**Kick-off: variable-speed scroll saw**

Sign makers, inlay workers and school shops want a bench scroll saw for large panels. The saws they can afford run out of reach, and on bevel cuts a big panel is hard to steer. We will build them a variable-speed scroll saw.

**Market**
- 2,000 a year, to sell near 900 dollars. Works cost: 330 dollars at most.

**Cutting**
- Reach the middle of a 1 m panel: at least 500 mm from blade to frame.
- Square cuts in stock up to 40 mm thick; panels up to 8 kg.
- Bevels to 45 degrees on one side and at least 22.5 on the other. The user steers with both hands at every angle, and finds the common angles again without measuring.
- Stroke at least 16 mm. Speed adjustable while running, from 450 strokes a minute or slower to 1,300 or faster.
- Closed openings: the blade goes through a drilled hole in 40 mm stock, with both hands free for the work.
- The cutting line stays free of dust, and the blade must not lift the work.

**What it must fit**
- Plain-end blades, 5 in (127 mm), changed without tools. No more than 40 N at the finger to tension one.
- 120 V, 60 Hz, from a grounded 15 A outlet. Electrical safety to UL 62841-1.
- A workbench, with four M8 bolts.

**Use**
- Two hours a day in a dusty indoor shop.
- 30 kg at most, since users carry it to the bench.

**Who makes it**
- We are a sheet-metal and light machining shop. There is money for one large press tool; smaller tooling must pay for itself.

# The design

**What the blade and the panel ask for**

A plain-end blade needs a steady pull. I take 110 N, plus 20 N of cutting force. With 500 mm of reach, that pull bends the frame with a long lever. An 8 kg panel weighs 78 N. On a table tilted to 45 degrees, 78 × sin 45° = 55 N of that pushes it off the line.

**Tilt the saw, keep the table level**

A tilting table is cheaper, but the user would hold those 55 N while steering. So the table stays fixed and the whole saw frame tilts beneath and above it.

The tilt axis must lie where the blade meets the table top, or the blade would walk out of its slot. A pivot pin there would stand in the work. Instead, four 17 mm ball bearings roll at 118.5 mm radius in arc slots in two end panels, centred on that line. The blade's opening is 20 × 7 mm and widens underneath.

One knob turns a 12 mm tube with a 14-tooth pinion at each end. Each pinion walks along a toothed arc, part of a 172-tooth ring, so front and rear move together. The full 75 degrees takes 75/360 × 172/14 = 2.6 turns. A sprung pin finds 0, 22.5, 30 and 45 degrees one way and 30 the other. A lock handle then squeezes the end panels and scales between pads.

**Long beams that stand still**

Two swinging arms would be the simple drive. In 30 × 60 × 2 mm steel tube, a 560 mm arm weighs 344 mm² × 560 × 7.85e-6 = 1.5 kg, and its tip would shake through the whole stroke. I hold the beams still and move thin pull plates inside them. A pair weighs 2 × 501.5 × 16 × 2 × 7.85e-6 = 0.25 kg and moves only 5.3 mm.

At the front, a cast bell crank with arms of 75 and 21 mm turns this into blade motion. A second arm, 15.5 mm from it, keeps the blade holder upright.

The tube is 60 mm high for stiffness. Under 110 N at 565 mm the upper beam bends about 0.2 mm, at 12 MPa. A 30 × 30 × 2 tube would bend 110 × 565³/(3 × 210,000 × 29,400) = 1.1 mm, which eats most of the tension lever's 1.5 mm lift.

**One stroke for each motor turn**

A fast universal motor would need a belt reduction. A 90 V, 100 W permanent-magnet motor rated at 1,600 rpm drives directly, and its voltage sets the speed. Cutting takes about 20 N × 18.8 mm × 1,600/60 = 10 W.

The eccentric has 2 mm of throw and rocks an upright lever. Stroke: 4/57 × 75/21 × 75 = 18.8 mm.

The blade's pull reaches each end of the rocker as 110 × 75/21 = 393 N, both forward. These balance about the axle, so the crank feels mainly cutting and inertia. The pull also keeps the plates in tension: 393/(2 × 2 × 11.9) = 8 MPa at their holes.

**Changing the blade and opening the saw**

Thumb screws pinch the blade at both ends. Pressing a cam lever flat lifts the upper clamp 1.5 mm, and the frame itself is the spring. The cam passes a high point of 10.9 mm and rests at 10.5, so it stays shut.

For closed openings the upper beam pivots 11 degrees and a ring pin catches it. The clamp end rises 565 × sin 11° = 108 mm. A knob above the beam's tail is its lower stop and trims the tension.

**Holding the work and clearing the line**

A wire foot on a 7 mm rod sets from the table to nearly 52 mm above it, and swivels to lie flat on the work at a bevel. A flat on the rod keeps the foot from swinging into the blade. The upper bell crank also squeezes a rubber bellows at each stroke, which blows through a jointed hose.

**Where the money and the mass go**

The one large press tool goes to the end panels. Front and rear are the same 3 mm DC01 pressing, with bends of 3 mm inside radius. Other plates are laser-cut, since 2,000 sets a year would not carry stamping tools.

Upper and lower heads share their support and both arms, so each die serves 4,000 castings a year. These are A380 aluminium, with draft, and are machined only at guiding faces and bores. Needle bearings run on hardened, ground sleeves because the joints swing up to about 1,600 times a minute. They have no seals, so dust is a matter for the life test.

Switch box and housing inserts are moulded in flame-retardant ABS with draft. The straight cover over the wires is a sawn extrusion, which saves a long mould.

The table is 6 mm steel, 697 × 312 mm: 0.206 m² × 6 × 7.85 = 9.7 kg. An 8 mm plate would add 3.2 kg and take the saw past 30 kg.

Motor, bearings, screws, hose, switch, potentiometer, rectifier, clamping knobs and blades are bought.

**Putting it together**

1. Weld and coat the lower beam with its housing, and the upper beam with its tail.
2. Slide in the rocker with its rod and pull plates, then the upper beam. Push axle and pivot spindle in from the far side.
3. Mount the motor and join the connecting rod through a window in the far plate.
4. Build both heads, then fit the wiring, inserts, covers and switch box.
5. Close the base round the frame with end panels, rollers, pinions, lock and side plates.
6. Fit table and blade.

**Check against the brief**

- Reach: met, 560 mm.
- 40 mm stock, square: met. The foot rises to nearly 52 mm, and the upper clamp's wing stays 53 mm above the table at the bottom of the stroke.
- 8 kg panel: missed. It rests safely only while its centre lies over the table; beyond that the user must hold it up, with both hands already steering, or it tips off beside the running blade. A cut from the edge of a 1 m panel starts with the centre 500 mm in front of the blade, some 300 mm past the table's front edge. Before release the saw needs detachable supports, level with the table, at its sides and front; they add cost, and the model doesn't have them yet. Still to be worked out are their reach, how they brace against the base and clear the tilting frame and its knobs, and how they keep within the nearly 3 kg left. Under 78 N the table sags 0.13 mm in mid-span and 78 × 209² × 662/(3 × 210,000 × 5,616) = 0.6 mm at its front edge.
- Bevels: met, 45 and 30 degrees, with the work level and five indexed positions.
- Stroke: met, 18.8 mm.
- Speed: to be tested. I estimate 370 to 1,580 strokes a minute idling, and about 1,430 at full current.
- Closed openings: met by geometry. The blade's free end stands at most 88 mm above the table, so 40 mm stock needs 128 mm. The open clamp leaves about 150 mm, allowing for an estimated 15 mm that the holder sinks. The foot must stand at the stock's height first, or it is in the way. A large panel goes on with its rear edge low, since the beam rises less there.
- Dust and lifting work: to be tested. The bellows should give about 3 cm³ a stroke.
- Blade change: met without tools. Finger force is about 138 N × (3 + 0.2 × 10.9)/36 = 20 N, if the frame gives 1 mm for 80 N as estimated.
- Supply: 120 V and a grounded plug, met. UL 62841-1: to be tested; metal covers are earthed.
- Bench: met, four 10 mm holes.
- Two hours a day in dust: to be tested.
- Mass: met, 27 kg.
- Works cost: not costed. The shared castings, single press tool and sawn cover serve it, but parts, labour and tooling must be added up against the 330 dollars before release.
- Smaller tooling: not shown to pay for itself. The price of each die and mould must be set against what it saves at 2,000 saws a year.

Weak spots I accept:

- Bevels to the right take thinner stock, an estimated 36 mm at 30 degrees and 24 mm at 45 if the upper clamp's wing points down.
- With the foot above about 41 mm and the crank low, lifting the arm brings the holder onto the foot's wire, so the foot must come down first.
- The eccentric balances less than half of the blade holders, so some shake remains.
- The bellows has no valves and draws air back through the nozzle.
- The scale's teeth are milled, which is slow.

design.py (build123d, millimetres) builds the pieces and their assembly, and ends with product, the parts list, where each made piece names the folder of its shop programs. Its other words: bodies: what moves as one, the first standing still; joins: how the copies of a body hold; joints: a tree, each at 0 in the pose drawn; stops: copies that meet at the end of a range; loops: pins that close a linkage; couples: gears, screws, belts and cables; followers: pushed along until they touch; springs: their two ends; cables: drawn only; order: each copy with the way it comes from, and how far; show: about six seconds of the product at work; beside: lies by the product; carries: the load of its use; yearly: how many are made in a year; spec: the ratings, loads, sizes and flows of such a product. Part 1 of 4:

FILE: design.py
"""Variable-speed scroll saw with a tilting frame and a parallel-link drive. The saw's length is x, the blade's plane is y = 0."""

import math

from build123d import *


# Table and base
TABLE_Z, TABLE_T = 183, 6  # the frame tilts about the table's top
TABLE_FRONT, TABLE_REAR, TABLE_WIDEST = (-180, -202, 152), (478, 495, 139), (60, 156)  # each end: x of its corners, x of its middle, half width
TABLE_SCREW_Y, TABLE_SCREW_OUT = 110, 17.5
RECESS_D, RECESS_HOLE_D, TABLE_HEAD_D = 18, 10, 13.44  # 90 degree countersinks; the ISO 10642 heads lie well below the work
SLOT_X, SLOT_L, SLOT_W = -3.5, 20, 7
SLOT_RELIEF = 4  # the slot widens underneath, so that the blade clears it at full tilt
PANEL_X, BASE_L, PANEL_T, PANEL_BEND_R = 25, 418, 3, 3
SHOULDER_Y, SKIRT_Y, FLANGE_H, FLANGE_LOW, FLANGE_KNEES = 140, 169, 30, 4, (20, 6)  # the flanges that carry the side plates, and the radii of their lower and upper knees
SIDE_Z = (2, 41, 132, 153)  # a side plate's lower edge, creases and upper edge
SIDE_T, SIDE_BEND_R, SIDE_INSET, SIDE_SCREW_IN, SIDE_SCREW_Z = 1.5, 2, 8, 21, (21, 142)
FOOT_SPAN, FOOT_LEG, FOOT_R, BENCH_HOLE, BENCH_HOLE_D, ARCH_TOP = (123, 162), 26, 12, (146, 14), 10, (105, 32, 22)  # the feet end inside the flanges' bends
TAB_W, TAB_LEG = 22, 24  # the tabs under the table

# Tilt: (across, up) from the tilt axis; angles from straight down
TRACK_R, THROAT_R, TILT = 118.5, 98.5, (-30, 45)
ROLLER_D, ROLLER_W, ROLLER_SPREAD, TRACK_PLAY = 17, 6, 15, 0.25
CARRIAGE = -sum(TILT) / 2  # off centre, so that the ends of an even track are both stops
TRACK_END = TILT[1] + CARRIAGE + ROLLER_SPREAD
MODULE, PINION_TEETH, SCALE_TEETH, SHIFT, BACKLASH, PINION_W = 1.5, 14, 172, 0.3, 0.15, 7.4
SCALE_T, SCALE_R, SCALE_SLOT_R, SCALE_SLOT_END, SCALE_GAPS = 3, 174, 105.5, 60, 55
SCALE_SCREWS = [(s * y, z) for y, z in ((129, -95), (106, -32)) for s in (1, -1)]
TICK_R, TICK_W, TICK_DEPTH = 155, 0.4, 0.3
STOPS, INDEX_R, INDEX_ANGLE, INDEX_HOLE_D = (TILT[0], 0, 22.5, 30, TILT[1]), 140, 11.5, 4.1  # the tilts at which the index pin drops into the front scale
INDEX_THREAD, INDEX_PITCH, INDEX_GAP, PIN_TRAVEL = 15, 1, 1.2, 4
RETAINER_T, PAD_D, PAD_BORE, PAD_H, LOCK_BOSS_H = 4, 12, 7, 5, 10
FRONT_RETAINER_T, NEST_D, NEST_MOUTH = 3, 39, 18  # the fixed plate before the front retainer, which shows in its round opening
RETAINER_FLOAT, RETAINER_DRAW, BACK_PAD_GAP = 0.3, 1, 0.3  # the lock draws each panel across the gap and squeezes it between pads
GUIDE_T, GUIDE_TUBE_D, GUIDE_TUBE_WALL, HANGER_X = 4, 20, 2, 186
ADJUSTER_D, ADJUSTER_WALL, ADJUSTER_FLAT, ADJUSTER_GRIP = 12, 1.5, 5.3, 22
POINTER_T, POINTER_ANGLE, POINTER_R, POINTER_W, POINTER_FLAT, POINTER_LEG, POINTER_BEND = 1, -5, 141, 6, 7, 12.5, 60
KNOB_D, KNOB_H, KNOB_WALL, KNOB_FLUTES, BEVEL_STEM, HEIGHT_STEM, HEIGHT_HEAD = 55, 23, 3, 12, 43, 30, 15

# Housing: (along, up) from the throat's corner at the table's height
HOUSING = Vector(559, TABLE_Z)
PLATE_T, INSIDE = 5, 21  # the plates stand INSIDE to each side
HOUSING_OUTLINE = [(0, -35, 6), (-47, -35, 3), (-47, -116, 8), (-6, -155, 8), (107, -155, 10), (152, -100, 10), (152, 46, 30), (112, 173, 16), (20, 173, 18), (-10, 80, 12), (0, 68, 3)]
PIVOT, AXLE, STIFFENER, MOTOR, LOCK_PIN = Vector(5, 83), Vector(30, 27), Vector(108, 40), Vector(78, -25), Vector(64, 89)
MOTOR_PITCH, MOTOR_FLANGE, MOTOR_FLANGE_T = 71, 90, 7
MOTOR_SPIGOT_D, MOTOR_SHAFT_D, MOTOR_SHAFT_L, MOTOR_FLAT = 50, 12, 22, 5  # the eccentric passes the spigot's hole
PAINT_ROOM, PROUD, AXLE_D, AXLE_SEAT, SPINDLE_HEAD_D, DISC_SPRING_H = 0.2, 0.5, 14, 14.02, 20, 1.05  # axle and spindle go in through the far plate and stand PROUD of it
SERVICE, SERVICE_L, SERVICE_W, SERVICE_T, SERVICE_SCREWS = Vector(78, -4), 92, 38, 1.5, [(0, -54), (0, 54)]  # the way to the connecting rod
INSERT_SCREWS, INSERT_WALL, INSERT_NOTCH = [(30, 162), (100, 163), (139, 27), (112, -134.5)], 2.8, 13
INSERT_HALF, INSERT_RIBS, INSERT_GABLE, CHEEK_LOW = INSIDE - PAINT_ROOM, (90, 90, 0, -39, -134), [(17.3, 143), (10.5, 157)], 100
INSERT_SPLIT, INSERT_TOE = 95, (-27, -120)  # where the top insert meets the rear one, and the far screw in the rear one's front end
FRONT_T, FRONT_TOP, PACKER_SCREW = 4, 66, (-32, -71)
HEIGHT_SCREW, BRACKET_Z, BRACKET_L, BRACKET_T = 72, 144, 25, 8
CORD_PANEL_T, CORD_PANEL_SCREWS, CORDS, FUSE = 1.5, [(-14, -123), (113, -123)], [(24, -122.5), (75.5, -122.5)], (7, -136)
BOARD, BOARD_L, BOARD_W, BOARD_T, BOARD_HOLE_IN, BOARD_LIFT = Vector(62, -124), 80, 40, 1.6, 4, 5
EARTHS, ARM_EARTH, TOOTHED_T = [(2, -108), (13, -108), (13, -142)], (0, -10), 0.5  # a screw each for the cord, the lead to the arm and the motor
TERMINALS, TERMINAL_Y, TERMINAL_PITCH = {"J1": -26.5, "J2": -9.5, "J3": 17}, 13, 5.08  # the first poles for rectifier, motor and potentiometer
RECTIFIER, RECTIFIER_W, RECTIFIER_H, RECTIFIER_TAB_L = Vector(44, -78), 28.6, 11, 12  # KBPC case; the far plate is its heat sink
RECTIFIER_TABS = {"live": (8.3, 8.3), "neutral": (-8.3, -8.3), "plus": (8.3, -8.3), "minus": (-8.3, 8.3)}
CLIPS = [((42, 138.5), 0, 1), ((100, 137), -20, 1), ((128, 5), -90, -1), ((112, -80), -120, -1)]  # place, the loom's heading, the screw's side
CLIP_BORE, CLIP_T, CLIP_REACH = 7, 1.2, 11.5

# Beams and heads: (along, up) from the large arm's pivot
HEAD, LOWER_HEAD = Vector(88, TABLE_Z + 95), Vector(88, TABLE_Z - 59)
BEAM_W, BEAM_H, BEAM_WALL, BEAM_R, BEAM_L, BEAM_START, BEAM_MID = 30, 60, 2, 4, 420, 66, 6.5
MOUTH_WALL, MOUTH_R, MOUTH_L = 1.7, 3, 21  # milled to take the support's tongue, whatever the tube's tolerance
SUPPORT_SCREWS, BOX_SCREWS, COVER_SCREWS = [(76, -13.5), (76, 16)], [(35, -13), (134, 17.5)], [(223, 26), (421, 26)]
COVER_START, COVER_END, COVER_MITRE, COVER_WALL = 153, 469, 19, 1.5
COVER_SECTION = [(16.5, 11), (16.5, 39), (6.5, 55.5)]
TAIL_T, TAIL_HEEL, TAIL_PAD_TOP, TAIL_PAD_T, SPINDLE_D, LOCK_HOLE_D, LOCK_RAMP = 5, 16.5, 47, 6, 12, 5, 3.5
ARM_L, ARM_CRANK, ARM_PITCH, ARM_HALF, EYE_R, DROP = 75, 21, 15.5, 3.5, 6.8, 4
FORK_HALF, CHEEK_HALF, HOLDER_HALF, HOLDER_PAD = 5.2, 14.2, 7.5, 1.5
WAY_HALF, WAY_TOP, WAY_BACK, WAY_R = 11, 9, 8.5, 2  # the cheeks are milled parallel where they guide the hubs
SHIM_T, SIDE_PLAY, LEAD_IN = 0.5, 0.05, 0.3
HUB_HALF, EYE_HALF = WAY_HALF - SHIM_T - SIDE_PLAY, FORK_HALF - SHIM_T - SIDE_PLAY
HORN, HORN_R = Vector(15, 39), 4.5  # works the bellows
CHANNEL_HALF, CHANNEL_FLOOR, SUPPORT_FRONT, SUPPORT_TOP, BRIDGE_T, BRIDGE_LOW = 10, -23.5, -6, 46.5, 3, 33.5
CLAMP, FORK_FRONT, HOLDER_TOP = Vector(-14.5, -20), -7.4, 12  # from the holder's upper pivot
SLIDER_L, SLIDER_W, CAM_CLOSED, CAM_OPEN, LEVER_HALF = 10, 6, 10.5, 9, 7
BLADE_L, BLADE_W, BLADE_T, BLADE_PITCH = 127, 1.8, 0.5, 2.2
BLADE_TENSION = 110  # N: beams and linkage give 1 mm for 80 N under the cam's lift; the height knob trims it
LOWER_GUARD_T, LOWER_GUARD_L, LOWER_GUARD_EDGES, LOWER_GUARD_SPACER = 2, 108, (-8, 24), 5
SEAT, ROCKER_SEAT, ROD_SEAT = 0.03, 19.96, 24.02  # press fits are reamed SEAT under; R6 for the HK1412 bearings; the 628 bearings are bonded
PULL_L, PULL_W, PULL_T = 501.5, 16, 2
ROCKER_R, WRIST_R, ROCKER_HUB_HALF, ROD_L, ROD_W, THROW = 75, 57, 19.2, 52.5, 8, 2  # 19 mm of stroke
ECCENTRIC_D, ECCENTRIC_L, ECCENTRIC_BORE_D, ECCENTRIC_BORE_L, ECCENTRIC_SET_Z = 34, 25.5, 12.02, 19, 9
CRANK_D, CRANK_L, CRANK_HOLE, COLLAR_D, COLLAR_L, WRIST_HALF, WRIST_TOP = 8, 7.8, 10, 12, 1, 3.5, 13

# Switch box, from the large arm's pivot; its lid slopes
BOX_WALL, BOX_PANEL, BOX_FACE, BOX_ROUND, BOX_ROUND_R = 2.5, 20.5, 26, Vector(38, 40), 34.5
BOX_BOLTS = [((3, 56.5), BOX_PANEL, 40), ((129.5, 89.5), BOX_FACE, 50), ((141, 61.5), BOX_FACE, 50)]  # place, seat, length
LID_SLOPE, LID_L, LID_SKIRT, LID_T, LID_SEAT, LID_ROUND = 17, 89, 17, 2.3, 23.7, 3.5
LID_SCREWS, POT_AT, SWITCH_AT, EAR, EAR_Y = [(12.5, -11), (81, -11)], 23, 67, (77, 20), 15
AIR_BLOCK, AIR_BLOCK_W, AIR_BLOCK_WALL = Vector(52, 42), 16, 2.5
BELLOWS_COLLAR_D, BELLOWS_COLLAR_L, BELLOWS_WALL, BELLOWS_PAD, BELLOWS_FOLDS, BELLOWS_DEPTH, NOZZLE_BORE = 20, 4, 0.8, 2.5, 5, 4.5, 2
HOSE_PITCH, HOSE_BALL_R, HOSE_SWING = 11.4, 5.2, 6
HOSE_AIMS = [156, 146, 139, 136, 139, 145, 150, 154, 159, 168, 182, 199, 219, 236, 252, 265, 272, 275, 275, 277]

# Hold-down
FOOT_ROD, FOOT_ROD_D, FOOT_ROD_Y, FOOT_ROD_L, FOOT_KNOB_Z, FOOT_BOSS, ROD_GUIDE = -14.5, 7, 25, 98, 8, 11.5, (-12, 15)
FOOT_FLAT, FOOT_FLAT_START = 2.7, 22  # the knob bears on it, so that the guard can't swing into the blade
FOOT_Z, LINK_X, LINK_L, LINK_BOSS_L, LINK_EAR, LINK_TOP, LINK_SOCKET, ROD_THREAD = TABLE_Z + 47.5, 67.5, 12, 14.5, 13.5, 24.5, 8, 10
FOOT_BOSS_R, MOUNT_L, MOUNT_SIDES, MOUNT_PARTING = 5.5, 10, (2.5, 21.5), 8.5
GUARD_D, GUARD_HALF, GUARD_BEND_R, GUARD_SOCKET = 3.5, 12, 7, 3.45  # tight on the thinnest drawn wire
GUARD_PATH = [(-5, 0), (-29, 0), (-44, -5), (-87, -5), (-105.5, 12), (-105.5, 36.5)]  # from the mount's rear face


def polar(radius, angle):
    return Vector(radius, 0).rotate(Axis.Z, angle)


def below(radius, angle):
    return polar(radius, angle - 90)


def heading(a, b):
    return math.degrees(math.atan2(b.Y - a.Y, b.X - a.X))


def knee(a, first, b, second, side):
    """Where a link from a meets a link from b; side 1 is left of the way from a to b."""
    span = (b - a).length
    return a + polar(first, heading(a, b) + side * math.degrees(math.acos((first**2 + span**2 - second**2) / (2 * first * span))))


# The linkage, with the upper arms DROP below level
PIVOT_AT, AXLE_AT, MOTOR_AT = HOUSING + PIVOT, HOUSING + AXLE, HOUSING + MOTOR
UPPER_PIN = HEAD + polar(ARM_CRANK, 90 + DROP)
ROCKER_TOP = knee(AXLE_AT, ROCKER_R, UPPER_PIN, PULL_L, -1)
ROCK = heading(AXLE_AT, ROCKER_TOP) - 90
ROCKER_LOW, WRIST = AXLE_AT + below(ROCKER_R, ROCK), AXLE_AT + polar(WRIST_R, ROCK)
CRANK_PIN = knee(MOTOR_AT, THROW, WRIST, ROD_L, 1)
LOWER_PIN = knee(LOWER_HEAD, ARM_CRANK, ROCKER_LOW, PULL_L, -1)
LOWER_DROP = heading(LOWER_HEAD, LOWER_PIN) + 90
UPPER_TIP, LOWER_TIP = HEAD - polar(ARM_L, DROP), LOWER_HEAD - polar(ARM_L, LOWER_DROP)
BLADE_AT = UPPER_TIP + CLAMP
LEVER_AT = Vector(BLADE_AT.X, UPPER_TIP.Y + HOLDER_TOP + CAM_CLOSED)
BELLOWS_AT = Vector(HORN.rotate(Axis.Z, DROP).X + HORN_R + BELLOWS_PAD - 0.5, AIR_BLOCK.Y)
BELLOWS_L = AIR_BLOCK.X - AIR_BLOCK_W / 2 - BELLOWS_AT.X
LIFT = -heading(PIVOT, STIFFENER) - math.degrees(math.asin((TAIL_HEEL + SPINDLE_D / 2) / (STIFFENER - PIVOT).length))
LOCK_HOLES = [(LOCK_PIN - PIVOT).rotate(Axis.Z, angle) for angle in (0, LIFT)]  # lowered and lifted; the first lets the arm sink 4.8 mm at the blade, and its ramp lets it rise freely
RAMP_TOP = LOCK_HOLES[0] + polar(LOCK_RAMP, heading(*LOCK_HOLES))

CREASE = math.atan((SKIRT_Y - SHOULDER_Y) / (SIDE_Z[2] - SIDE_Z[1]))
LEAN = math.tan(CREASE / 2)
ADJUSTER = below(TRACK_R, CARRIAGE)
ROLLERS = [below(TRACK_R, CARRIAGE + s * ROLLER_SPREAD) for s in (-1, 1)]
PADS = [below(radius, CARRIAGE + s * angle) for radius, angle in ((140, 11), (102.5, 7)) for s in (-1, 1)]
POINTER, INDEX = below(POINTER_R, POINTER_ANGLE), below(INDEX_R, INDEX_ANGLE)
GAP_ANGLES = [(k - SCALE_GAPS // 2) * 360 / SCALE_TEETH for k in range(SCALE_GAPS)]
# The front scale faces forward, so its own angles run against the frame's
TICKS = [(-POINTER_ANGLE - tilt, 3 if tilt % 5 else 5 if tilt % 15 else 8) for tilt in range(TILT[0], TILT[1] + 1)]
INDEX_HOLES = [below(INDEX_R, -INDEX_ANGLE - tilt) for tilt in STOPS]
RETAINER_OUT = SCALE_T + PAD_H + RETAINER_T  # from the panel's face
SPACER_OUT = RETAINER_OUT + RETAINER_FLOAT
FRONT_OUT = SPACER_OUT + FRONT_RETAINER_T
GUIDE_IN = ROLLER_W - 1 + 1.6
BACK_PAD_H = GUIDE_IN - PANEL_T - BACK_PAD_GAP
ADJUSTER_L = BASE_L + 2 * RETAINER_OUT + ADJUSTER_GRIP - RETAINER_DRAW
ADJUSTER_FLATS = (ADJUSTER_GRIP + RETAINER_OUT + BACK_PAD_GAP / 2, RETAINER_OUT - RETAINER_DRAW + BACK_PAD_GAP / 2)
GUIDE_TUBE_L = BASE_L - 2 * GUIDE_IN
TABLE_SCREWS = [(x, y) for x in (PANEL_X - TABLE_SCREW_OUT, PANEL_X + BASE_L + TABLE_SCREW_OUT) for y in (-TABLE_SCREW_Y, TABLE_SCREW_Y)]
FRONT_LOW = LOWER_HEAD.Y - BEAM_MID + BEAM_H / 2 - TABLE_Z
MOTOR_SCREWS = [MOTOR + Vector(x, y) * MOTOR_PITCH / 2 for x in (-1, 1) for y in (-1, 1)]
BOARD_HOLES = [Vector(x * (BOARD_L / 2 - BOARD_HOLE_IN), y * (BOARD_W / 2 - BOARD_HOLE_IN)) for x in (-1, 1) for y in (-1, 1)]
CLIP_SCREWS = [Vector(at) + polar(CLIP_REACH, way + 90 * side) for at, way, side in CLIPS]
FAR_TAPPED = [*EARTHS, *CLIP_SCREWS, *(SERVICE + Vector(at) for at in SERVICE_SCREWS)]
SUPPORT_PIVOTS = [Vector(0, 0), Vector(0, -ARM_PITCH)]
LID = Pos(BOX_ROUND + polar(BOX_ROUND_R, 90 + LID_SLOPE)) * Rot(0, 0, LID_SLOPE)
UP, DOWN = (Align.CENTER, Align.CENTER, Align.MIN), (Align.CENTER, Align.CENTER, Align.MAX)
CUT, FLIP = Mode.SUBTRACT, Rot(180, 0, 0)


def outline(corners):
    """A face through corners (x, y) or (x, y, radius)."""
    with BuildSketch() as sketch:
        with BuildLine():
            Polyline(*[c[:2] for c in corners], close=True)
        make_face()
        for x, y, radius in (c for c in corners if len(c) > 2):
            fillet(sketch.vertices().sort_by_distance((x, y))[0], radius)
    return sketch.sketch.face()


def mirrored(half):
    """The corners of a shape that is alike left and right."""
    return half + [(-c[0], *c[1:]) for c in reversed(half)]


def disc(at, radius):
    return Face(Wire.make_circle(radius, Plane(Vector(at))))


def bar(a, b, width):
    """A round-ended face from a to b."""
    a, b = Vector(a), Vector(b)
    with BuildSketch() as sketch:
        with Locations((a + b) / 2):
            SlotCenterToCenter((b - a).length, width, rotation=heading(a, b))
    return sketch.sketch.face()


def drafted(face, start, end, draft=1.5):
    """A face extruded from height start to end, narrowing as it goes."""
    solid = Solid.extrude_taper(face if face.normal_at().Z > 0 else -face, (0, 0, abs(end - start)), draft)
    return Pos(0, 0, start) * (solid if end > start else solid.mirror(Plane.XY))


def turned(profile):
    """A profile of (radius, height) corners, revolved about z."""
    return Solid.revolve(Plane.XZ * outline(profile), 360, Axis.Z)


def drilled(d, depth):
    """A blind hole from z = 0 down, with the drill's point."""
    return turned([(0, 1), (d / 2, 1), (d / 2, -depth), (0, -depth - 0.3 * d)])


def holes(places, d):
    with Locations(*places):
        Circle(d / 2, mode=CUT)


def bores(places, d):
    with Locations(*places):
        Cylinder(d / 2, 100, mode=CUT)


def seats(places, d, half):
    """Bores for needle bearings, with a lead-in at each end."""
    side = [(0, half + 1), (d / 2 + LEAD_IN, half + 1), (d / 2 + LEAD_IN, half), (d / 2, half - LEAD_IN)]
    with Locations(*places):
        add(turned(side + [(r, -z) for r, z in reversed(side)]), mode=CUT)


def flange(a, b, leg, thickness, radius, angle, way=1):
    """The bend along a sheet's edge from a to b, and the leg beyond it; way 1 folds it up."""
    width, edge = (b - a).length, Pos(a) * Rot(0, 0, heading(a, b))
    bend = Axis((0, 0, thickness / 2 + way * (thickness / 2 + radius)), (-way, 0, 0))
    section = Plane.XZ * outline([(0, 0), (width, 0), (width, thickness), (0, thickness)])
    return [edge * Solid.revolve(section, angle, bend), edge * Solid.extrude(leg, (0, 0, thickness)).rotate(bend, angle)]


def arc_slot(radius, half_angle, width):
    SlotArc(Edge.make_circle(radius, start_angle=270 - half_angle, end_angle=270 + half_angle), width, mode=CUT)


def make_sleeve(outside, bore, length, edge=0.0):
    with BuildPart() as sleeve:
        Cylinder(outside / 2, length, align=UP)
        if edge:
            chamfer(sleeve.edges().filter_by(GeomType.CIRCLE), edge)
        Cylinder(bore / 2, length, align=UP, mode=CUT)
    return sleeve.part


# ---------------------------------------------------------------- table and base
def table_plan():
    with BuildSketch() as plan:
        with BuildLine():
            (front, nose, front_y), (rear, tail, rear_y), (waist, waist_y) = TABLE_FRONT, TABLE_REAR, TABLE_WIDEST
            for s in (-1, 1):
                ThreePointArc((front, s * front_y), (waist, s * waist_y), (rear, s * rear_y))
            ThreePointArc((front, front_y), (nose, 0), (front, -front_y))
            ThreePointArc((rear, rear_y), (tail, 0), (rear, -rear_y))
        make_face()
        fillet(plan.vertices(), 44)
        with Locations((SLOT_X, 0)):
            SlotOverall(SLOT_L, SLOT_W, mode=CUT)
        holes(TABLE_SCREWS, RECESS_HOLE_D)
    return plan.sketch.face()


def make_table():
    with BuildPart() as table:
        extrude(table_plan(), TABLE_T, dir=(0, 0, -1))
        underside = table.faces().sort_by(Axis.Z)[0]
        chamfer(underside.inner_wires().sort_by_distance((SLOT_X, 0))[0].edges(), SLOT_RELIEF)
        with Locations(*TABLE_SCREWS):
            CounterSinkHole(RECESS_HOLE_D / 2, RECESS_D / 2, counter_sink_angle=90)
    return table.part


PANEL_OUT = PANEL_T + PANEL_BEND_R
TAB_Z = TABLE_Z - TABLE_T - PANEL_OUT
SIDE_HOLES = [(z, SIDE_SCREW_IN) for z in SIDE_SCREW_Z]

def panel_tabs():
    """The foot and the table tab on an end panel's right, which turn outward: the ends of the bend, the leg, its corner radius, and its hole (along, out, diameter)."""
    (inner, outer), (hole_y, hole_out) = FOOT_SPAN, BENCH_HOLE
    return [
        (Vector(inner, PANEL_OUT), Vector(outer, PANEL_OUT), FOOT_LEG, FOOT_R, (hole_y - inner, hole_out, BENCH_HOLE_D)),
        (Vector(TABLE_SCREW_Y + TAB_W / 2, TAB_Z), Vector(TABLE_SCREW_Y - TAB_W / 2, TAB_Z), TAB_LEG, 3, (TAB_W / 2, TABLE_SCREW_OUT - PANEL_BEND_R, 6.6)),
    ]

def panel_plan(reach):
    """The web with its arch, throat, track and holes, and so much beyond the root of each side flange."""
    skirt, shoulder = SKIRT_Y - PANEL_OUT, SHOULDER_Y - PANEL_OUT
    side = [(skirt, FLANGE_LOW), (skirt + reach, FLANGE_LOW), (skirt + reach, SIDE_Z[1]), (shoulder + reach, SIDE_Z[2]), (shoulder + reach, SIDE_Z[3]), (shoulder, SIDE_Z[3])]
    with BuildSketch() as web:
        add(outline(mirrored([ARCH_TOP, (FOOT_SPAN[0], PANEL_OUT), (skirt, PANEL_OUT), *side, (shoulder, TAB_Z, 4)])))
        with Locations((0, TABLE_Z)):
            Circle(THROAT_R, mode=CUT)
            arc_slot(TRACK_R - TRACK_PLAY / 2, TRACK_END, ROLLER_D + TRACK_PLAY)  # the rollers' track
            holes(SCALE_SCREWS, 5.5)
    return web.sketch.face()


def panel_tray(inset, height):
    """The room between the outsides of both side flanges, or one so far inside it; it runs on past the panel's top and bottom."""
    skirt, shoulder, drop = SKIRT_Y - inset, SHOULDER_Y - inset, inset * LEAN
    plan = [(skirt, -40), (skirt, SIDE_Z[1] - drop, FLANGE_KNEES[0] - inset), (shoulder, SIDE_Z[2] - drop, FLANGE_KNEES[1] + inset), (shoulder, TABLE_Z + 40)]
    with BuildPart() as tray:
        extrude(Pos(0, 0, inset) * outline(mirrored(plan)), height - inset, dir=(0, 0, 1))
        fillet(tray.edges().group_by(Axis.Z)[0].filter_by(Axis.X, reverse=True), PANEL_OUT - inset)
    return tray.part


def tab_leg(width, leg, radius, hole):
    with BuildSketch() as sketch:
        add(outline([(0, 0), (0, -leg, radius), (width, -leg, radius), (width, 0)]))
        holes([(hole[0], -hole[1])], hole[2])
    return sketch.sketch.face()


def make_end_panel():
    with BuildPart() as panel:
        add(panel_tray(0, FLANGE_H))
        add(panel_tray(PANEL_T, FLANGE_H + 1), mode=CUT)
        extrude(panel_plan(2 * PANEL_OUT), FLANGE_H, dir=(0, 0, 1), mode=Mode.INTERSECT)
        with Locations(*[Location((0, *at), (0, 90, 0)) for at in SIDE_HOLES]):
            Cylinder(2.75, 3 * SKIRT_Y, mode=CUT)
        for a, b, *leg in panel_tabs():
            tab = flange(a, b, tab_leg((b - a).length, *leg), PANEL_T, PANEL_BEND_R, 90, -1)
            add(tab)
            mirror(tab, Plane.YZ)
    return panel.part


def make_side_plate():
    length, jog, lean = BASE_L - 2 * SIDE_INSET, SKIRT_Y - SHOULDER_Y, SIDE_T * LEAN
    inner = [(SIDE_Z[0], 0), (SIDE_Z[1], 0, SIDE_BEND_R), (SIDE_Z[2], -jog, SIDE_BEND_R + SIDE_T), (SIDE_Z[3], -jog)]
    outer = [(SIDE_Z[3], SIDE_T - jog), (SIDE_Z[2] + lean, SIDE_T - jog, SIDE_BEND_R), (SIDE_Z[1] + lean, SIDE_T, SIDE_BEND_R + SIDE_T), (SIDE_Z[0], SIDE_T)]
    with BuildPart() as plate:
        extrude(Plane.YZ * outline(inner + outer), length / 2, both=True)
        ends = plate.edges().filter_by(Axis.Z).group_by(Axis.Y)
        fillet(ends[0] + ends[-1], 4)
        bores([(s * (BASE_L / 2 - SIDE_SCREW_IN), z) for s in (-1, 1) for z in SIDE_SCREW_Z], 6)
    return plate.part


def tooth_gap(stock=0.0):
    """One gap of the scale's inner teeth, straight below the tilt axis."""
    pitch_r, slope = MODULE * SCALE_TEETH / 2, math.tan(math.radians(20))
    half = MODULE * (math.pi / 4 + SHIFT * slope) + BACKLASH / 2 - stock
    root = MODULE * (1.25 + SHIFT) - stock
    return outline(mirrored([(half - root * slope, -pitch_r - root, 0.77 - stock), (half + MODULE * slope, MODULE - pitch_r)]))


def scale_face(stock=0.0):
    tips = MODULE * (SCALE_TEETH / 2 - 1 + SHIFT)
    with BuildSketch() as face:
        Circle(SCALE_R)
        add(outline(mirrored([(140, -180), (140, -96), (129, -66, 40), (127, -20, 4)])), mode=Mode.INTERSECT)
        Circle(THROAT_R, mode=CUT)
        arc_slot((tips + SCALE_SLOT_R) / 2, SCALE_SLOT_END, tips - SCALE_SLOT_R)
        add([tooth_gap(stock).rotate(Axis.Z, angle) for angle in GAP_ANGLES], mode=CUT)
        holes(SCALE_SCREWS, 5.5)
        holes(INDEX_HOLES, INDEX_HOLE_D)
    return face.sketch.face()


def make_scale():
    with BuildPart() as plate:
        extrude(scale_face(), SCALE_T, dir=(0, 0, 1))
        with BuildSketch(Plane.XY.offset(SCALE_T)):
            add([Rot(0, 0, angle) * Pos(0, -TICK_R - length / 2) * Face.make_rect(TICK_W, length) for angle, length in TICKS])
        extrude(amount=-TICK_DEPTH, mode=CUT)
    return plate.part


# ---------------------------------------------------------------- tilt gear
def make_guide_plate():
    notch, floor = BEAM_W / 2 + 0.1, LOWER_HEAD.Y - BEAM_MID - BEAM_H / 2 - TABLE_Z
    with BuildPart() as plate:
        with BuildSketch():
            add(outline([(-notch, -80), (-28, -80, 3), (-60, -105, 9), (-51, -141, 7), (27, -150, 9), (27, -80, 3), (notch, -80), (notch, floor, 3), (-notch, floor, 3)]))
            holes(ROLLERS, 6.2)
            holes([ADJUSTER], GUIDE_TUBE_D + 0.2)
        extrude(amount=GUIDE_T)
    return plate.part


def make_guide_tube():
    return make_sleeve(GUIDE_TUBE_D, GUIDE_TUBE_D - 2 * GUIDE_TUBE_WALL, GUIDE_TUBE_L)


def make_retainer():
    """The floating plate that keeps a pinion in and carries the lock pads."""
    with BuildPart() as plate:
        with BuildSketch():
            add(outline([(-52, -88, 10), (-54, -141, 8), (-22, -148, 30), (17, -147, 7), (25, -112, 10), (14, -97, 8), (-12, -100, 60)]))
            holes(ROLLERS, 8.2)
            holes([ADJUSTER], ADJUSTER_D + 0.2)
            holes(PADS[:1], PAD_BORE)
            holes([POINTER], 5)
        extrude(amount=RETAINER_T)
    return plate.part


def make_bearing_retainer():
    """The roller screws clamp it to their spacers; it carries the pointer and the index pin."""
    with BuildPart() as plate:
        with BuildSketch() as face:
            add(outline([(-51, -86, 8), (-56, -142, 8), (-22, -146, 30), (36, -146, 9), (36, -129, 8), (24, -122, 8), (25, -85, 7), (-12, -95, 60)]))
            add([disc(below(TRACK_R - 4, CARRIAGE), NEST_D / 2), bar(ADJUSTER, below(THROAT_R - 20, CARRIAGE), NEST_MOUTH)], mode=CUT)
            fillet(face.vertices().sort_by_distance(below(THROAT_R - 4, CARRIAGE))[:4], 1)
            holes(ROLLERS, 6.2)
            holes(PADS[:1], 9)
            holes([POINTER], 4)
            holes([INDEX], 8)
        extrude(amount=FRONT_RETAINER_T)
    return plate.part


def make_lock_pad():
    return make_sleeve(PAD_D, PAD_BORE, PAD_H)


def make_back_pad():  # welded to a guide plate, behind a lock pad
    return make_sleeve(PAD_D, PAD_BORE, BACK_PAD_H)


def make_lock_boss():  # the tension rod's nut, welded to the rear retainer
    return make_sleeve(20, 8, LOCK_BOSS_H, 0.5)


def spacer_profile():
    """The retainer floats on the thin end, so that the lock can press it to the scale."""
    step, end = RETAINER_FLOAT + RETAINER_T + RETAINER_DRAW, SPACER_OUT - 1
    return [(4, 0), (4, -step), (7, -step), (7, 1 - end), (4.2, 1 - end), (4.2, -end)]


def make_roller_spacer():
    profile = spacer_profile()
    with BuildPart() as spacer:
        add(turned([(3.05, 0), *profile, (3.05, profile[-1][1])]))
    return spacer.part


def pointer_flat():
    """The pointer's eye, the ends of its bend, and its tip, which leans back to within 1 mm of the ticks."""
    with BuildSketch() as eye:
        Circle(5)
        Rectangle(POINTER_W, POINTER_FLAT, align=(Align.CENTER, Align.MAX))
        holes([(0, 0)], 4.5)
    tip = Pos(POINTER_W / 2, 0) * outline(mirrored([(0.4, -POINTER_LEG), (POINTER_W / 2, -2), (POINTER_W / 2, 0)]))
    return eye.sketch.face(), Vector(-POINTER_W / 2, -POINTER_FLAT), Vector(POINTER_W / 2, -POINTER_FLAT), tip


def make_pointer():
    eye, a, b, tip = pointer_flat()
    with BuildPart() as pointer:
        extrude(eye, POINTER_T, dir=(0, 0, 1))
        add(flange(a, b, tip, POINTER_T, POINTER_T, POINTER_BEND))
    return pointer.part


def flatted(d, flat):
    """A round section with a flat toward +x."""
    with BuildSketch() as section:
        Circle(d / 2)
        with Locations((flat + d / 2, 0)):
            Rectangle(d, d, mode=CUT)
    return section.sketch.face()


def make_pinion():
    pitch_r, pressure = MODULE * PINION_TEETH / 2, math.radians(20)
    base, tip, root = pitch_r * math.cos(pressure), pitch_r + MODULE * (1 + SHIFT), pitch_r - MODULE * (1.25 - SHIFT)
    involute = lambda a: math.tan(a) - a
    half = (math.pi / 2 + 2 * SHIFT * math.tan(pressure)) / PINION_TEETH + involute(pressure)
    flank = [(r, math.degrees(half - involute(math.acos(base / r)))) for r in (base + (tip - base) * k / 4 for k in range(5))]
    with BuildSketch() as tooth:
        with BuildLine():
            for s in (1, -1):
                Spline(*[polar(r, s * a) for r, a in flank])
                Polyline(polar(base, s * flank[0][1]), polar(root - 0.3, s * (flank[0][1] + 1)), (0, 0))
            Line(polar(tip, flank[-1][1]), polar(tip, -flank[-1][1]))
        make_face()
    with BuildPart() as pinion:
        with BuildSketch():
            Circle(root)
            with PolarLocations(0, PINION_TEETH):
                add(tooth.sketch)
            add(flatted(ADJUSTER_D + 0.05, ADJUSTER_FLAT + 0.03), mode=CUT)
        extrude(amount=PINION_W)
    return pinion.part


def make_adjusting_rod():
    with BuildPart() as rod:
        add(make_sleeve(ADJUSTER_D, ADJUSTER_D - 2 * ADJUSTER_WALL, ADJUSTER_L))
        for start, length in zip((0, ADJUSTER_L - ADJUSTER_FLATS[1]), ADJUSTER_FLATS):
            with Locations((ADJUSTER_FLAT + 1, 0, start)):
                Box(2, ADJUSTER_D, length, align=UP, mode=CUT)
    return rod.part


def fluted_knob(stem):
    r, under = KNOB_D / 2, KNOB_H - KNOB_WALL
    with BuildPart() as knob:
        add(turned([(0, -stem), (9.6, -stem), (10.3, under), (r - 9.3, under), (r - 3.8, 13.8), (r - 3.5, 0), (r, 0), (r - 0.4, 15), (r - 8, KNOB_H, 2), (0, KNOB_H)]))
        with PolarLocations(r + 1.5, KNOB_FLUTES, 180 / KNOB_FLUTES):
            add(drafted(Face.make_rect(6, 7), KNOB_H, -1), mode=CUT)
    return knob.part


BEVEL_SEAT, BEVEL_WAIST = ADJUSTER_GRIP + 2 - BEVEL_STEM, ADJUSTER_GRIP / 2 - BEVEL_STEM


def make_bevel_knob():
    bore, seat = ADJUSTER_D / 2 + 0.1, BEVEL_SEAT
    with BuildPart() as knob:
        add(fluted_knob(BEVEL_STEM))
        for end in (-BEVEL_STEM, seat):  # the seat is drafted both ways from its middle, so that it stays close on the rod's flat
            add(drafted(flatted(ADJUSTER_D + 0.15, ADJUSTER_FLAT + 0.05), BEVEL_WAIST, end, -0.55), mode=CUT)
        add(turned([(0, seat), (bore + 0.3, seat), (bore + 1.1, KNOB_H), (0, KNOB_H)]), mode=CUT)
    return knob.part


def height_bolt():
    """The bolt that the height knob is moulded on."""
    return Pos(0, 0, HEIGHT_HEAD) * make_screw("hex", 8, 80)


def make_height_knob():
    with BuildPart() as knob:
        add(fluted_knob(HEIGHT_STEM))
        add(turned([(0, -HEIGHT_STEM), (6.8, -HEIGHT_STEM), (6.3, 11.5), (5.2, 11.5), (5, HEIGHT_HEAD), (0, HEIGHT_HEAD)]), mode=CUT)
        add(turned([(0, KNOB_H - 0.5), (5, KNOB_H - 0.5), (7, KNOB_H), (0, KNOB_H)]), mode=CUT)
        add(height_bolt(), mode=CUT)
    return knob.part


# ---------------------------------------------------------------- frame
def mouth():
    with BuildSketch() as section:
        with Locations((BEAM_MID, 0)):
            RectangleRounded(BEAM_H - 2 * MOUTH_WALL, BEAM_W - 2 * MOUTH_WALL, MOUTH_R)
    return section.sketch.face()


def beam(tapped):
    """A box tube in the coordinates of its head, with the holes for the head's support."""
    with BuildPart() as tube:
        with BuildSketch(Plane.YZ.offset(BEAM_START)):
            with Locations((BEAM_MID, 0)):
                RectangleRounded(BEAM_H, BEAM_W, BEAM_R)
                RectangleRounded(BEAM_H - 2 * BEAM_WALL, BEAM_W - 2 * BEAM_WALL, BEAM_R - BEAM_WALL, mode=CUT)
        extrude(amount=BEAM_L)
        extrude(Plane.YZ.offset(BEAM_START) * mouth(), MOUTH_L, dir=(1, 0, 0), mode=CUT)
        bores(SUPPORT_SCREWS, 5.5)
        for places, d in tapped:
            bores(places, d)
    return tube.part


def make_lower_beam():
    return beam([])


def make_upper_beam():
    return beam([(COVER_SCREWS + BOX_SCREWS[1:], 4), ([PIVOT_AT - HEAD], SPINDLE_D)])


def make_packer():  # as high as the beam and flush with the plate's front and top, so that the torch reaches three seams
    with BuildPart() as packer:
        with BuildSketch():
            with Locations(Vector(HOUSING_OUTLINE[1][0] + BEAM_H / 2, FRONT_LOW - BEAM_H / 2) - Vector(PACKER_SCREW)):
                RectangleRounded(BEAM_H, BEAM_H, 3)
            holes([(0, 0)], 4)
        extrude(amount=INSIDE - BEAM_W / 2)
    return packer.part


def housing_face():
    with BuildSketch() as face:
        add(outline(HOUSING_OUTLINE))
        holes([STIFFENER], 8.3)
        holes(INSERT_SCREWS, 4.5)
    return face.sketch


def make_near_plate():
    with BuildPart() as plate:
        with BuildSketch():
            add(housing_face())
            holes([PIVOT], SPINDLE_D)
            holes([AXLE], 8.3)
            holes([MOTOR], MOTOR_SPIGOT_D + 0.2)
            holes(MOTOR_SCREWS, 6)
            holes([LOCK_PIN], 8)
            holes(CORD_PANEL_SCREWS, 4)
            holes([PACKER_SCREW], 4.5)
            with Locations((50, BOARD.Y)):
                RectangleRounded(108, BOARD_W + 4, 3, mode=CUT)  # the way in for the board
        extrude(amount=PLATE_T)
    return plate.part


def make_far_plate():
    with BuildPart() as plate:
        with BuildSketch():
            add(housing_face())
            holes([BOARD + p for p in BOARD_HOLES], 3)
            holes([PIVOT], SPINDLE_HEAD_D)
            holes([AXLE], AXLE_SEAT)
            holes(FAR_TAPPED, 4)
            holes([PACKER_SCREW, RECTIFIER, INSERT_TOE], 4.5)
            with Locations(SERVICE):
                SlotOverall(SERVICE_L, SERVICE_W, rotation=90, mode=CUT)
        extrude(amount=PLATE_T)
    return plate.part


def make_service_cover():
    with BuildPart() as cover:
        with BuildSketch():
            add(outline(mirrored([(8, -60, 6), (24, -35, 10), (24, 35, 10), (8, 60, 6)])))
            holes(SERVICE_SCREWS, 4.5)
        extrude(amount=SERVICE_T)
    return cover.part


def make_front_plate():
    with BuildPart() as plate:
        Box(2 * INSIDE, FRONT_TOP - FRONT_LOW, FRONT_T, align=(Align.CENTER, Align.MIN, Align.MIN))
    return plate.part


def make_tension_bracket():
    with BuildPart() as bracket:
        Box(BRACKET_L, 2 * INSIDE, BRACKET_T, align=UP)
        Hole(4)
    return bracket.part


def lock_ramp():
    """Leads out of the lowered hole at 45 degrees, so that the ring pin backs out as the hand or the height knob raises the arm."""
    with BuildPart() as ramp:
        extrude(bar((0, 0), (LOCK_RAMP, 0), LOCK_HOLE_D), LOCK_RAMP * math.sqrt(2), dir=(-1, 0, -1))
        split(bisect_by=Plane.YZ)
    return Pos(0, 0, TAIL_T) * Pos(LOCK_HOLES[0]) * Rot(0, 0, heading(*LOCK_HOLES)) * ramp.part


def make_tail_plate():
    low = HEAD.Y + BEAM_MID - BEAM_H / 2 - PIVOT_AT.Y
    with BuildPart() as plate:
        with BuildSketch():
            nose = [(8.5, low + BEAM_H, 2), (-3, 14, 2), (-11, 13, 2), (-19, low, 2)]  # stepped back behind the insert's cheek
            add(outline([(14, low, 5), (30, -TAIL_HEEL, 5), (118, -TAIL_HEEL, 3), (118, 0, 5), (86, low + BEAM_H, 5), *nose]))
            holes([(0, 0)], SPINDLE_D)
            holes(LOCK_HOLES, LOCK_HOLE_D)
        extrude(amount=TAIL_T)
        add(lock_ramp(), mode=CUT)
    return plate.part


def make_tail_pad():  # the height screw bears on it
    with BuildPart() as pad:
        Box(BRACKET_L, BEAM_W, TAIL_PAD_T, align=DOWN)
        bores([ARM_EARTH], 4)
    return pad.part


SPINDLE_STEPS = [(SPINDLE_D - 0.03, 2 * INSIDE + PLATE_T - 1), (SPINDLE_HEAD_D - 0.03, PLATE_T + PROUD)]  # shank and head: diameter, length


def make_spindle():
    """The arm's pivot. Its head slides in the far plate, and a disc spring presses it, the arm and both shims against the near plate."""
    (shank_d, shank_l), (head_d, head_l) = SPINDLE_STEPS
    with BuildPart() as spindle:
        Cylinder(head_d / 2, head_l, align=UP)
        Cylinder(shank_d / 2, head_l + shank_l, align=UP)
        ends = spindle.edges().filter_by(GeomType.CIRCLE).sort_by(Axis.Z)
        chamfer([ends[0], ends[-1]], 0.4)
        Hole(4.1)
    return spindle.part


def make_stiffener():
    return make_sleeve(SPINDLE_D, 8.2, 2 * INSIDE - PAINT_ROOM, 0.4)


def cover_section():
    (y, low), (_, eave), (ridge, top) = COVER_SECTION
    return mirrored([(y - COVER_WALL, eave - 0.4), (ridge - 0.85, top - COVER_WALL)])[::-1], mirrored([(y - COVER_WALL, low), (y, low), (y, eave), (ridge, top)])

def cover_corners():
    """The cover's section, as (up, across)."""
    inner, outer = cover_section()
    return [(up, across) for across, up in outer + inner]


def make_beam_cover():
    low, slope = COVER_SECTION[0][1], math.tan(math.radians(COVER_MITRE))
    with BuildPart() as cover:
        extrude(Plane.YZ.offset(COVER_START) * outline(cover_corners()), COVER_END, dir=(1, 0, 0))
        split(bisect_by=Plane((COVER_END, low, 0), z_dir=(-1, slope, 0)))
        bores(COVER_SCREWS, 4.5)
    return cover.part


INSERT_BOSSES = [*INSERT_SCREWS, INSERT_TOE]

def insert_body(inset, start, end):
    """The housing's outline, less its throat, set in and drafted from height start."""
    corners = [(-47, -40), *((x, y, max(r, 8)) for x, y, r in HOUSING_OUTLINE[2:9]), (-10, 80)]
    return drafted(Face(outline(corners).outer_wire().offset_2d(-inset)), start, end, 0.6)


def insert_pins(start):
    """The pilot holes from one face of an insert to its middle."""
    return [drafted(disc(at, 1.65), start, 0, 0.55) for at in INSERT_BOSSES]


def insert_band(region, screws):
    """What lies in that region of the wall between the housing plates, with its screw bosses."""
    span = (-INSERT_HALF, INSERT_HALF)
    with BuildPart() as band:
        add(insert_body(0.5, *span))
        add(insert_body(0.1 + INSERT_WALL, INSERT_HALF + 1, -INSERT_HALF - 1), mode=CUT)
        add(drafted(outline(region), *span, 0.6), mode=Mode.INTERSECT)
        for k in screws:
            at = Vector(INSERT_BOSSES[k])
            add(drafted(disc(at, 4.2), *span, 0.6))
            add(drafted(bar(at, at + polar(20, INSERT_RIBS[k]), 2.4), *span, 0.6) & insert_body(1.7, *span))
        for end in span:
            add(insert_pins(end), mode=CUT)
    return band.part


def insert_cores():
    """The gabled opening for the arm, between the cheeks, and the hole for the height knob."""
    gable = outline([(up, across) for across, up in mirrored([(INSERT_GABLE[0][0], CHEEK_LOW - 10), *INSERT_GABLE])])
    return Plane.YZ * drafted(gable, 22, -40, -0.6), Plane.ZX * drafted(disc((0, HEIGHT_SCREW), INSERT_NOTCH), 166, 200, -1)


def make_top_insert():
    with BuildPart() as insert:
        add(insert_band([(-20, CHEEK_LOW), (60, CHEEK_LOW), (60, INSERT_SPLIT), (170, INSERT_SPLIT), (170, 180), (-20, 180)], (0, 1)))
        add(insert_cores(), mode=CUT)
    return insert.part


def make_rear_insert():
    return insert_band([(-60, -98), (-60, -170), (170, -170), (170, INSERT_SPLIT - 0.2), (60, INSERT_SPLIT - 0.2), (60, -98)], (2, 3, 4))


def make_cord_panel():
    with BuildPart() as panel:
        with BuildSketch():
            add(outline([(-20, -93, 8), (-31, -113, 8), (-5, -151, 5), (107, -151, 5), (125, -127, 5), (103, -93, 6)]))
            holes(CORD_PANEL_SCREWS + INSERT_SCREWS[3:], 4.5)
            holes([FUSE], 12.2)
            for at in CORDS:  # for 14 x 12.6 strain relief bushings
                add(disc(at, 7) & Pos(at) * Face.make_rect(20, 12.6), mode=CUT)
        extrude(amount=CORD_PANEL_T)
    return panel.part


def make_board():
    with BuildPart() as board:
        with BuildSketch():
            Rectangle(BOARD_L, BOARD_W)
            holes(BOARD_HOLES, 3.2)
        extrude(amount=BOARD_T)
    return board.part


# ---------------------------------------------------------------- drive
ECCENTRIC_STEPS = [(CRANK_D - 0.01, CRANK_L), (COLLAR_D, CRANK_L + COLLAR_L), (ECCENTRIC_D, CRANK_L + COLLAR_L + ECCENTRIC_L)]  # diameter, and length from the pin's end


def make_eccentric():
    """Disc and crank pin share one axis, THROW off the shaft's. They rise as the blade holders fall, and so balance nearly half of them."""
    (pin_d, _), _, (_, top) = ECCENTRIC_STEPS
    with BuildPart() as wheel:
        for d, height in ((ECCENTRIC_D, ECCENTRIC_L), (COLLAR_D, ECCENTRIC_L + COLLAR_L), (pin_d, top)):
            Cylinder(d / 2, height, align=UP)
        ends = wheel.edges().filter_by(GeomType.CIRCLE).sort_by(Axis.Z)
        chamfer([ends[0], ends[-1]], 0.5)
        with Locations(Pos(-THROW, 0) * FLIP):
            add(drilled(ECCENTRIC_BORE_D, ECCENTRIC_BORE_L), mode=CUT)
        with Locations((0, 0, top)):
            add(drilled(4, CRANK_HOLE), mode=CUT)
        with Locations(Location((0, 0, ECCENTRIC_SET_Z), (0, 90, 0))):
            Cylinder(3, ECCENTRIC_D, align=UP, mode=CUT)
    return wheel.part


def make_connecting_rod():
    ends = [(0, 0), (ROD_L, 0)]
    with BuildPart() as rod:
        add([drafted(disc(at, 15.5), 0, ROD_W / 2, 2) for at in ends])
        add(drafted(bar(*ends, 14), 0, 2.5, 2))
        mirror(about=Plane.XY)
        bores(ends, ROD_SEAT)
    return rod.part


ROCKER_ENDS = [(0, ROCKER_R), (0, -ROCKER_R)]


def rocker_casting():
    with BuildPart() as rocker:
        add(drafted(outline([(5.5, -ROCKER_R), (14, -18, 10), (WRIST_R, -5), (WRIST_R, 5), (14, 18, 10), (5.5, ROCKER_R), (-5.5, ROCKER_R), (-11, 0), (-5.5, -ROCKER_R)]), 0, 3, 2))
        add(drafted(disc((0, 0), 13.7), 0, ROCKER_HUB_HALF))
        add(drafted(Face.make_rect(29, 10), 0, 2.5, 2))  # a flat pad for the gate
        add([drafted(disc(at, 7.5), 0, EYE_HALF, 2) for at in ROCKER_ENDS])
        add(drafted(disc((WRIST_R, 0), 8.5), 0, WRIST_HALF))
        mirror(about=Plane.XY)
        add(drafted(disc((WRIST_R, 0), 8.5), 0, WRIST_TOP))
    return rocker.part


def make_rocker():
    with BuildPart() as rocker:
        add(rocker_casting())
        seats([(0, 0)], ROCKER_SEAT, ROCKER_HUB_HALF)
        seats(ROCKER_ENDS, 10 - SEAT, EYE_HALF)
        bores([(WRIST_R, 0)], 8)
    return rocker.part


def make_rocker_axle():  # ground h6 for HK1412 needle bearings
    return make_sleeve(AXLE_D - 0.01, 8.2, 2 * INSIDE + PLATE_T + PROUD, 0.4)


def make_pull_plate():
    with BuildPart() as plate:
        with BuildSketch():
            add(bar((0, 0), (PULL_L, 0), PULL_W))
            holes([(0, 0), (PULL_L, 0)], 4.1)
        extrude(amount=PULL_T)
    return plate.part


def make_link_bush():  # ground h6 for an HK0609 needle bearing
    return make_sleeve(5.99, 4.1, 2 * FORK_HALF, LEAD_IN / 2)


def make_small_sleeve():  # ground h6 for HK0609 needle bearings
    return make_sleeve(5.99, 4.1, 2 * CHEEK_HALF, LEAD_IN)


def make_large_sleeve():  # ground h6 for HK0810 needle bearings
    return make_sleeve(7.99, 4.1, 2 * CHEEK_HALF, LEAD_IN)


def support_cores():
    """The channel that the links work in, and the window under the bridge."""
    back = SUPPORT_FRONT + BRIDGE_T
    flare = lambda up: CHANNEL_HALF + (up - CHANNEL_FLOOR) * math.tan(math.radians(1))
    section = lambda top, more: outline([(up, across) for across, up in mirrored([(flare(CHANNEL_FLOOR) + more, CHANNEL_FLOOR - more), (flare(top) + more, top + more)])])
    with BuildPart() as channel:
        extrude(Plane.YZ.offset(back - 2) * section(100, 0), 110, dir=(1, 0, 0))
        split(bisect_by=Plane((back, BRIDGE_LOW, 0), z_dir=(1, 0.02, 0)))
        add(drafted(outline([(BEAM_START - 3.5, -40), (120, -40), (120, 110), (BEAM_START - 0.5, 110)]), -30, 30, 0.01), mode=CUT)
        add(Plane.ZX.offset(CHANNEL_FLOOR) * drafted(Pos(0, 85) * Face.make_rect(20, 56), 123, 0, 0.8))
    with BuildPart() as window:
        loft([Plane.YZ.offset(back + 1.5) * section(BRIDGE_LOW, 0), Plane.YZ.offset(-60) * section(BRIDGE_LOW, 2)])
    return channel.part, window.part


TONGUE_HALF = BEAM_W / 2 - MOUTH_WALL - 0.1


def support_casting():
    half, front, floor = BEAM_W / 2, SUPPORT_FRONT, CHANNEL_FLOOR - 3
    with BuildPart() as support:
        side = [(front, floor, 2), (BEAM_START, floor, 2), (BEAM_START, 36, 1), (62, 36, 1), (60, 23, 4), (15, 23, 1), (10, 34), (front, 34)]
        add(drafted(outline(side), 0, half, 1))
        add(drafted(outline([(front - 0.5, BRIDGE_LOW, 1), (10.5, BRIDGE_LOW, 1), (10.5, SUPPORT_TOP, 1), (front - 0.5, SUPPORT_TOP, 2)]), 0, 18, 1))
        add(drafted(outline([(60, -19.5), (86, -19.5, 3), (86, 32.5, 3), (60.5, 32.5)]), 0, TONGUE_HALF, 1))  # the tongue in the beam
        add(drafted(bar((-15, ARM_CRANK), (3.5, ARM_CRANK), 12.5), 20, 0, 1), mode=CUT)
        for at in SUPPORT_PIVOTS:
            add(drafted(bar(at + Vector(-15, 0), at, 13.6), half + 1, CHEEK_HALF, 5), mode=CUT)
        mirror(about=Plane.XY)
        add(support_cores(), mode=CUT)
    return support.part


def make_head_support():
    with BuildPart() as support:
        add(support_casting())
        with BuildSketch(Plane.YZ.offset(WAY_BACK)):
            with Locations(((WAY_TOP + CHANNEL_FLOOR) / 2, 0)):
                RectangleRounded(WAY_TOP - CHANNEL_FLOOR, 2 * WAY_HALF, WAY_R)
        extrude(amount=SUPPORT_FRONT - WAY_BACK - 1, mode=CUT)
        bores(SUPPORT_PIVOTS[:1], 8)
        bores(SUPPORT_PIVOTS[1:], 6)
        bores(SUPPORT_SCREWS, 5)
        bores(BOX_SCREWS[:1], 4)
    return support.part


LARGE_ARM_EYES = [(-ARM_L, 0), (0, ARM_CRANK)]


def large_arm_casting(stock=0.0):
    """The hub and the front eye have so much stock on each face."""
    with BuildPart() as arm:
        add(drafted(outline([(-ARM_L, -5.5), (2, -5.5), (4, ARM_CRANK), (-8, 30, 4), (-ARM_L, 5.5)]), 0, ARM_HALF, 2))
        add([drafted(bar(a, b, 6), 0, ARM_HALF - 0.5, 2) for a, b in (((0, ARM_CRANK), (13, 26)), ((13.1, 26.5), HORN))])
        add(drafted(disc(HORN, HORN_R), 0, ARM_HALF, 2))
        add([drafted(disc(at, EYE_R), 0, EYE_HALF + more, 2) for at, more in zip(LARGE_ARM_EYES, (stock, 0))])
        add(drafted(disc((0, 0), 7.9), 0, HUB_HALF + stock))
        add(drafted(outline([(-66, 5.8), (-9, 5.8, 2), (-9, 27, 2)]), ARM_HALF + 0.5, 2, 5), mode=CUT)
        add(drafted(bar((-63, -0.2), (-14, -0.2), 6.5), ARM_HALF + 0.5, 2, 5), mode=CUT)
        mirror(about=Plane.XY)
    return arm.part


def make_large_arm():
    with BuildPart() as arm:
        add(large_arm_casting())
        seats(LARGE_ARM_EYES, 10 - SEAT, EYE_HALF)
        seats([(0, 0)], 12 - SEAT, HUB_HALF)
    return arm.part


def small_arm_casting(stock=0.0):
    with BuildPart() as arm:
        add(drafted(bar((-ARM_L, 0), (0, 0), 10), 0, ARM_HALF, 2))
        add(drafted(disc((-ARM_L, 0), EYE_R), 0, EYE_HALF + stock, 2))
        add(drafted(disc((0, 0), EYE_R + 0.1), 0, HUB_HALF + stock))
        add(drafted(bar((-64, 0), (-32, 0), 6), ARM_HALF + 0.5, 2, 5), mode=CUT)
        mirror(about=Plane.XY)
    return arm.part


def make_small_arm():
    with BuildPart() as arm:
        add(small_arm_casting())
        seats([(-ARM_L, 0)], 10 - SEAT, EYE_HALF)
        seats([(0, 0)], 10 - SEAT, HUB_HALF)
    return arm.part


def holder_blank(corners, pad=None):
    with BuildPart() as blank:
        with BuildSketch() as side:
            add(outline(corners))
            add([disc(at, 6.7) for at in SUPPORT_PIVOTS])
        add(drafted(side.sketch.face(), 0, HOLDER_HALF))
        if pad:
            add(drafted(outline(pad), 0, HOLDER_HALF + HOLDER_PAD))
        mirror(about=Plane.XY)
    return blank.part


def upper_holder_blank():
    return holder_blank([(-24, 0.5, 1), (-9, 0.5), (-9, -17, 2), (-3, -20), (4, -ARM_PITCH), (4, 0), (0.5, 4), (0.5, HOLDER_TOP, 2), (-24, HOLDER_TOP, 1)],
                        pad=[(-24, 0.5, 1), (-11, 0.5, 1), (-11, HOLDER_TOP - 3, 1), (-24, HOLDER_TOP - 3, 1)])
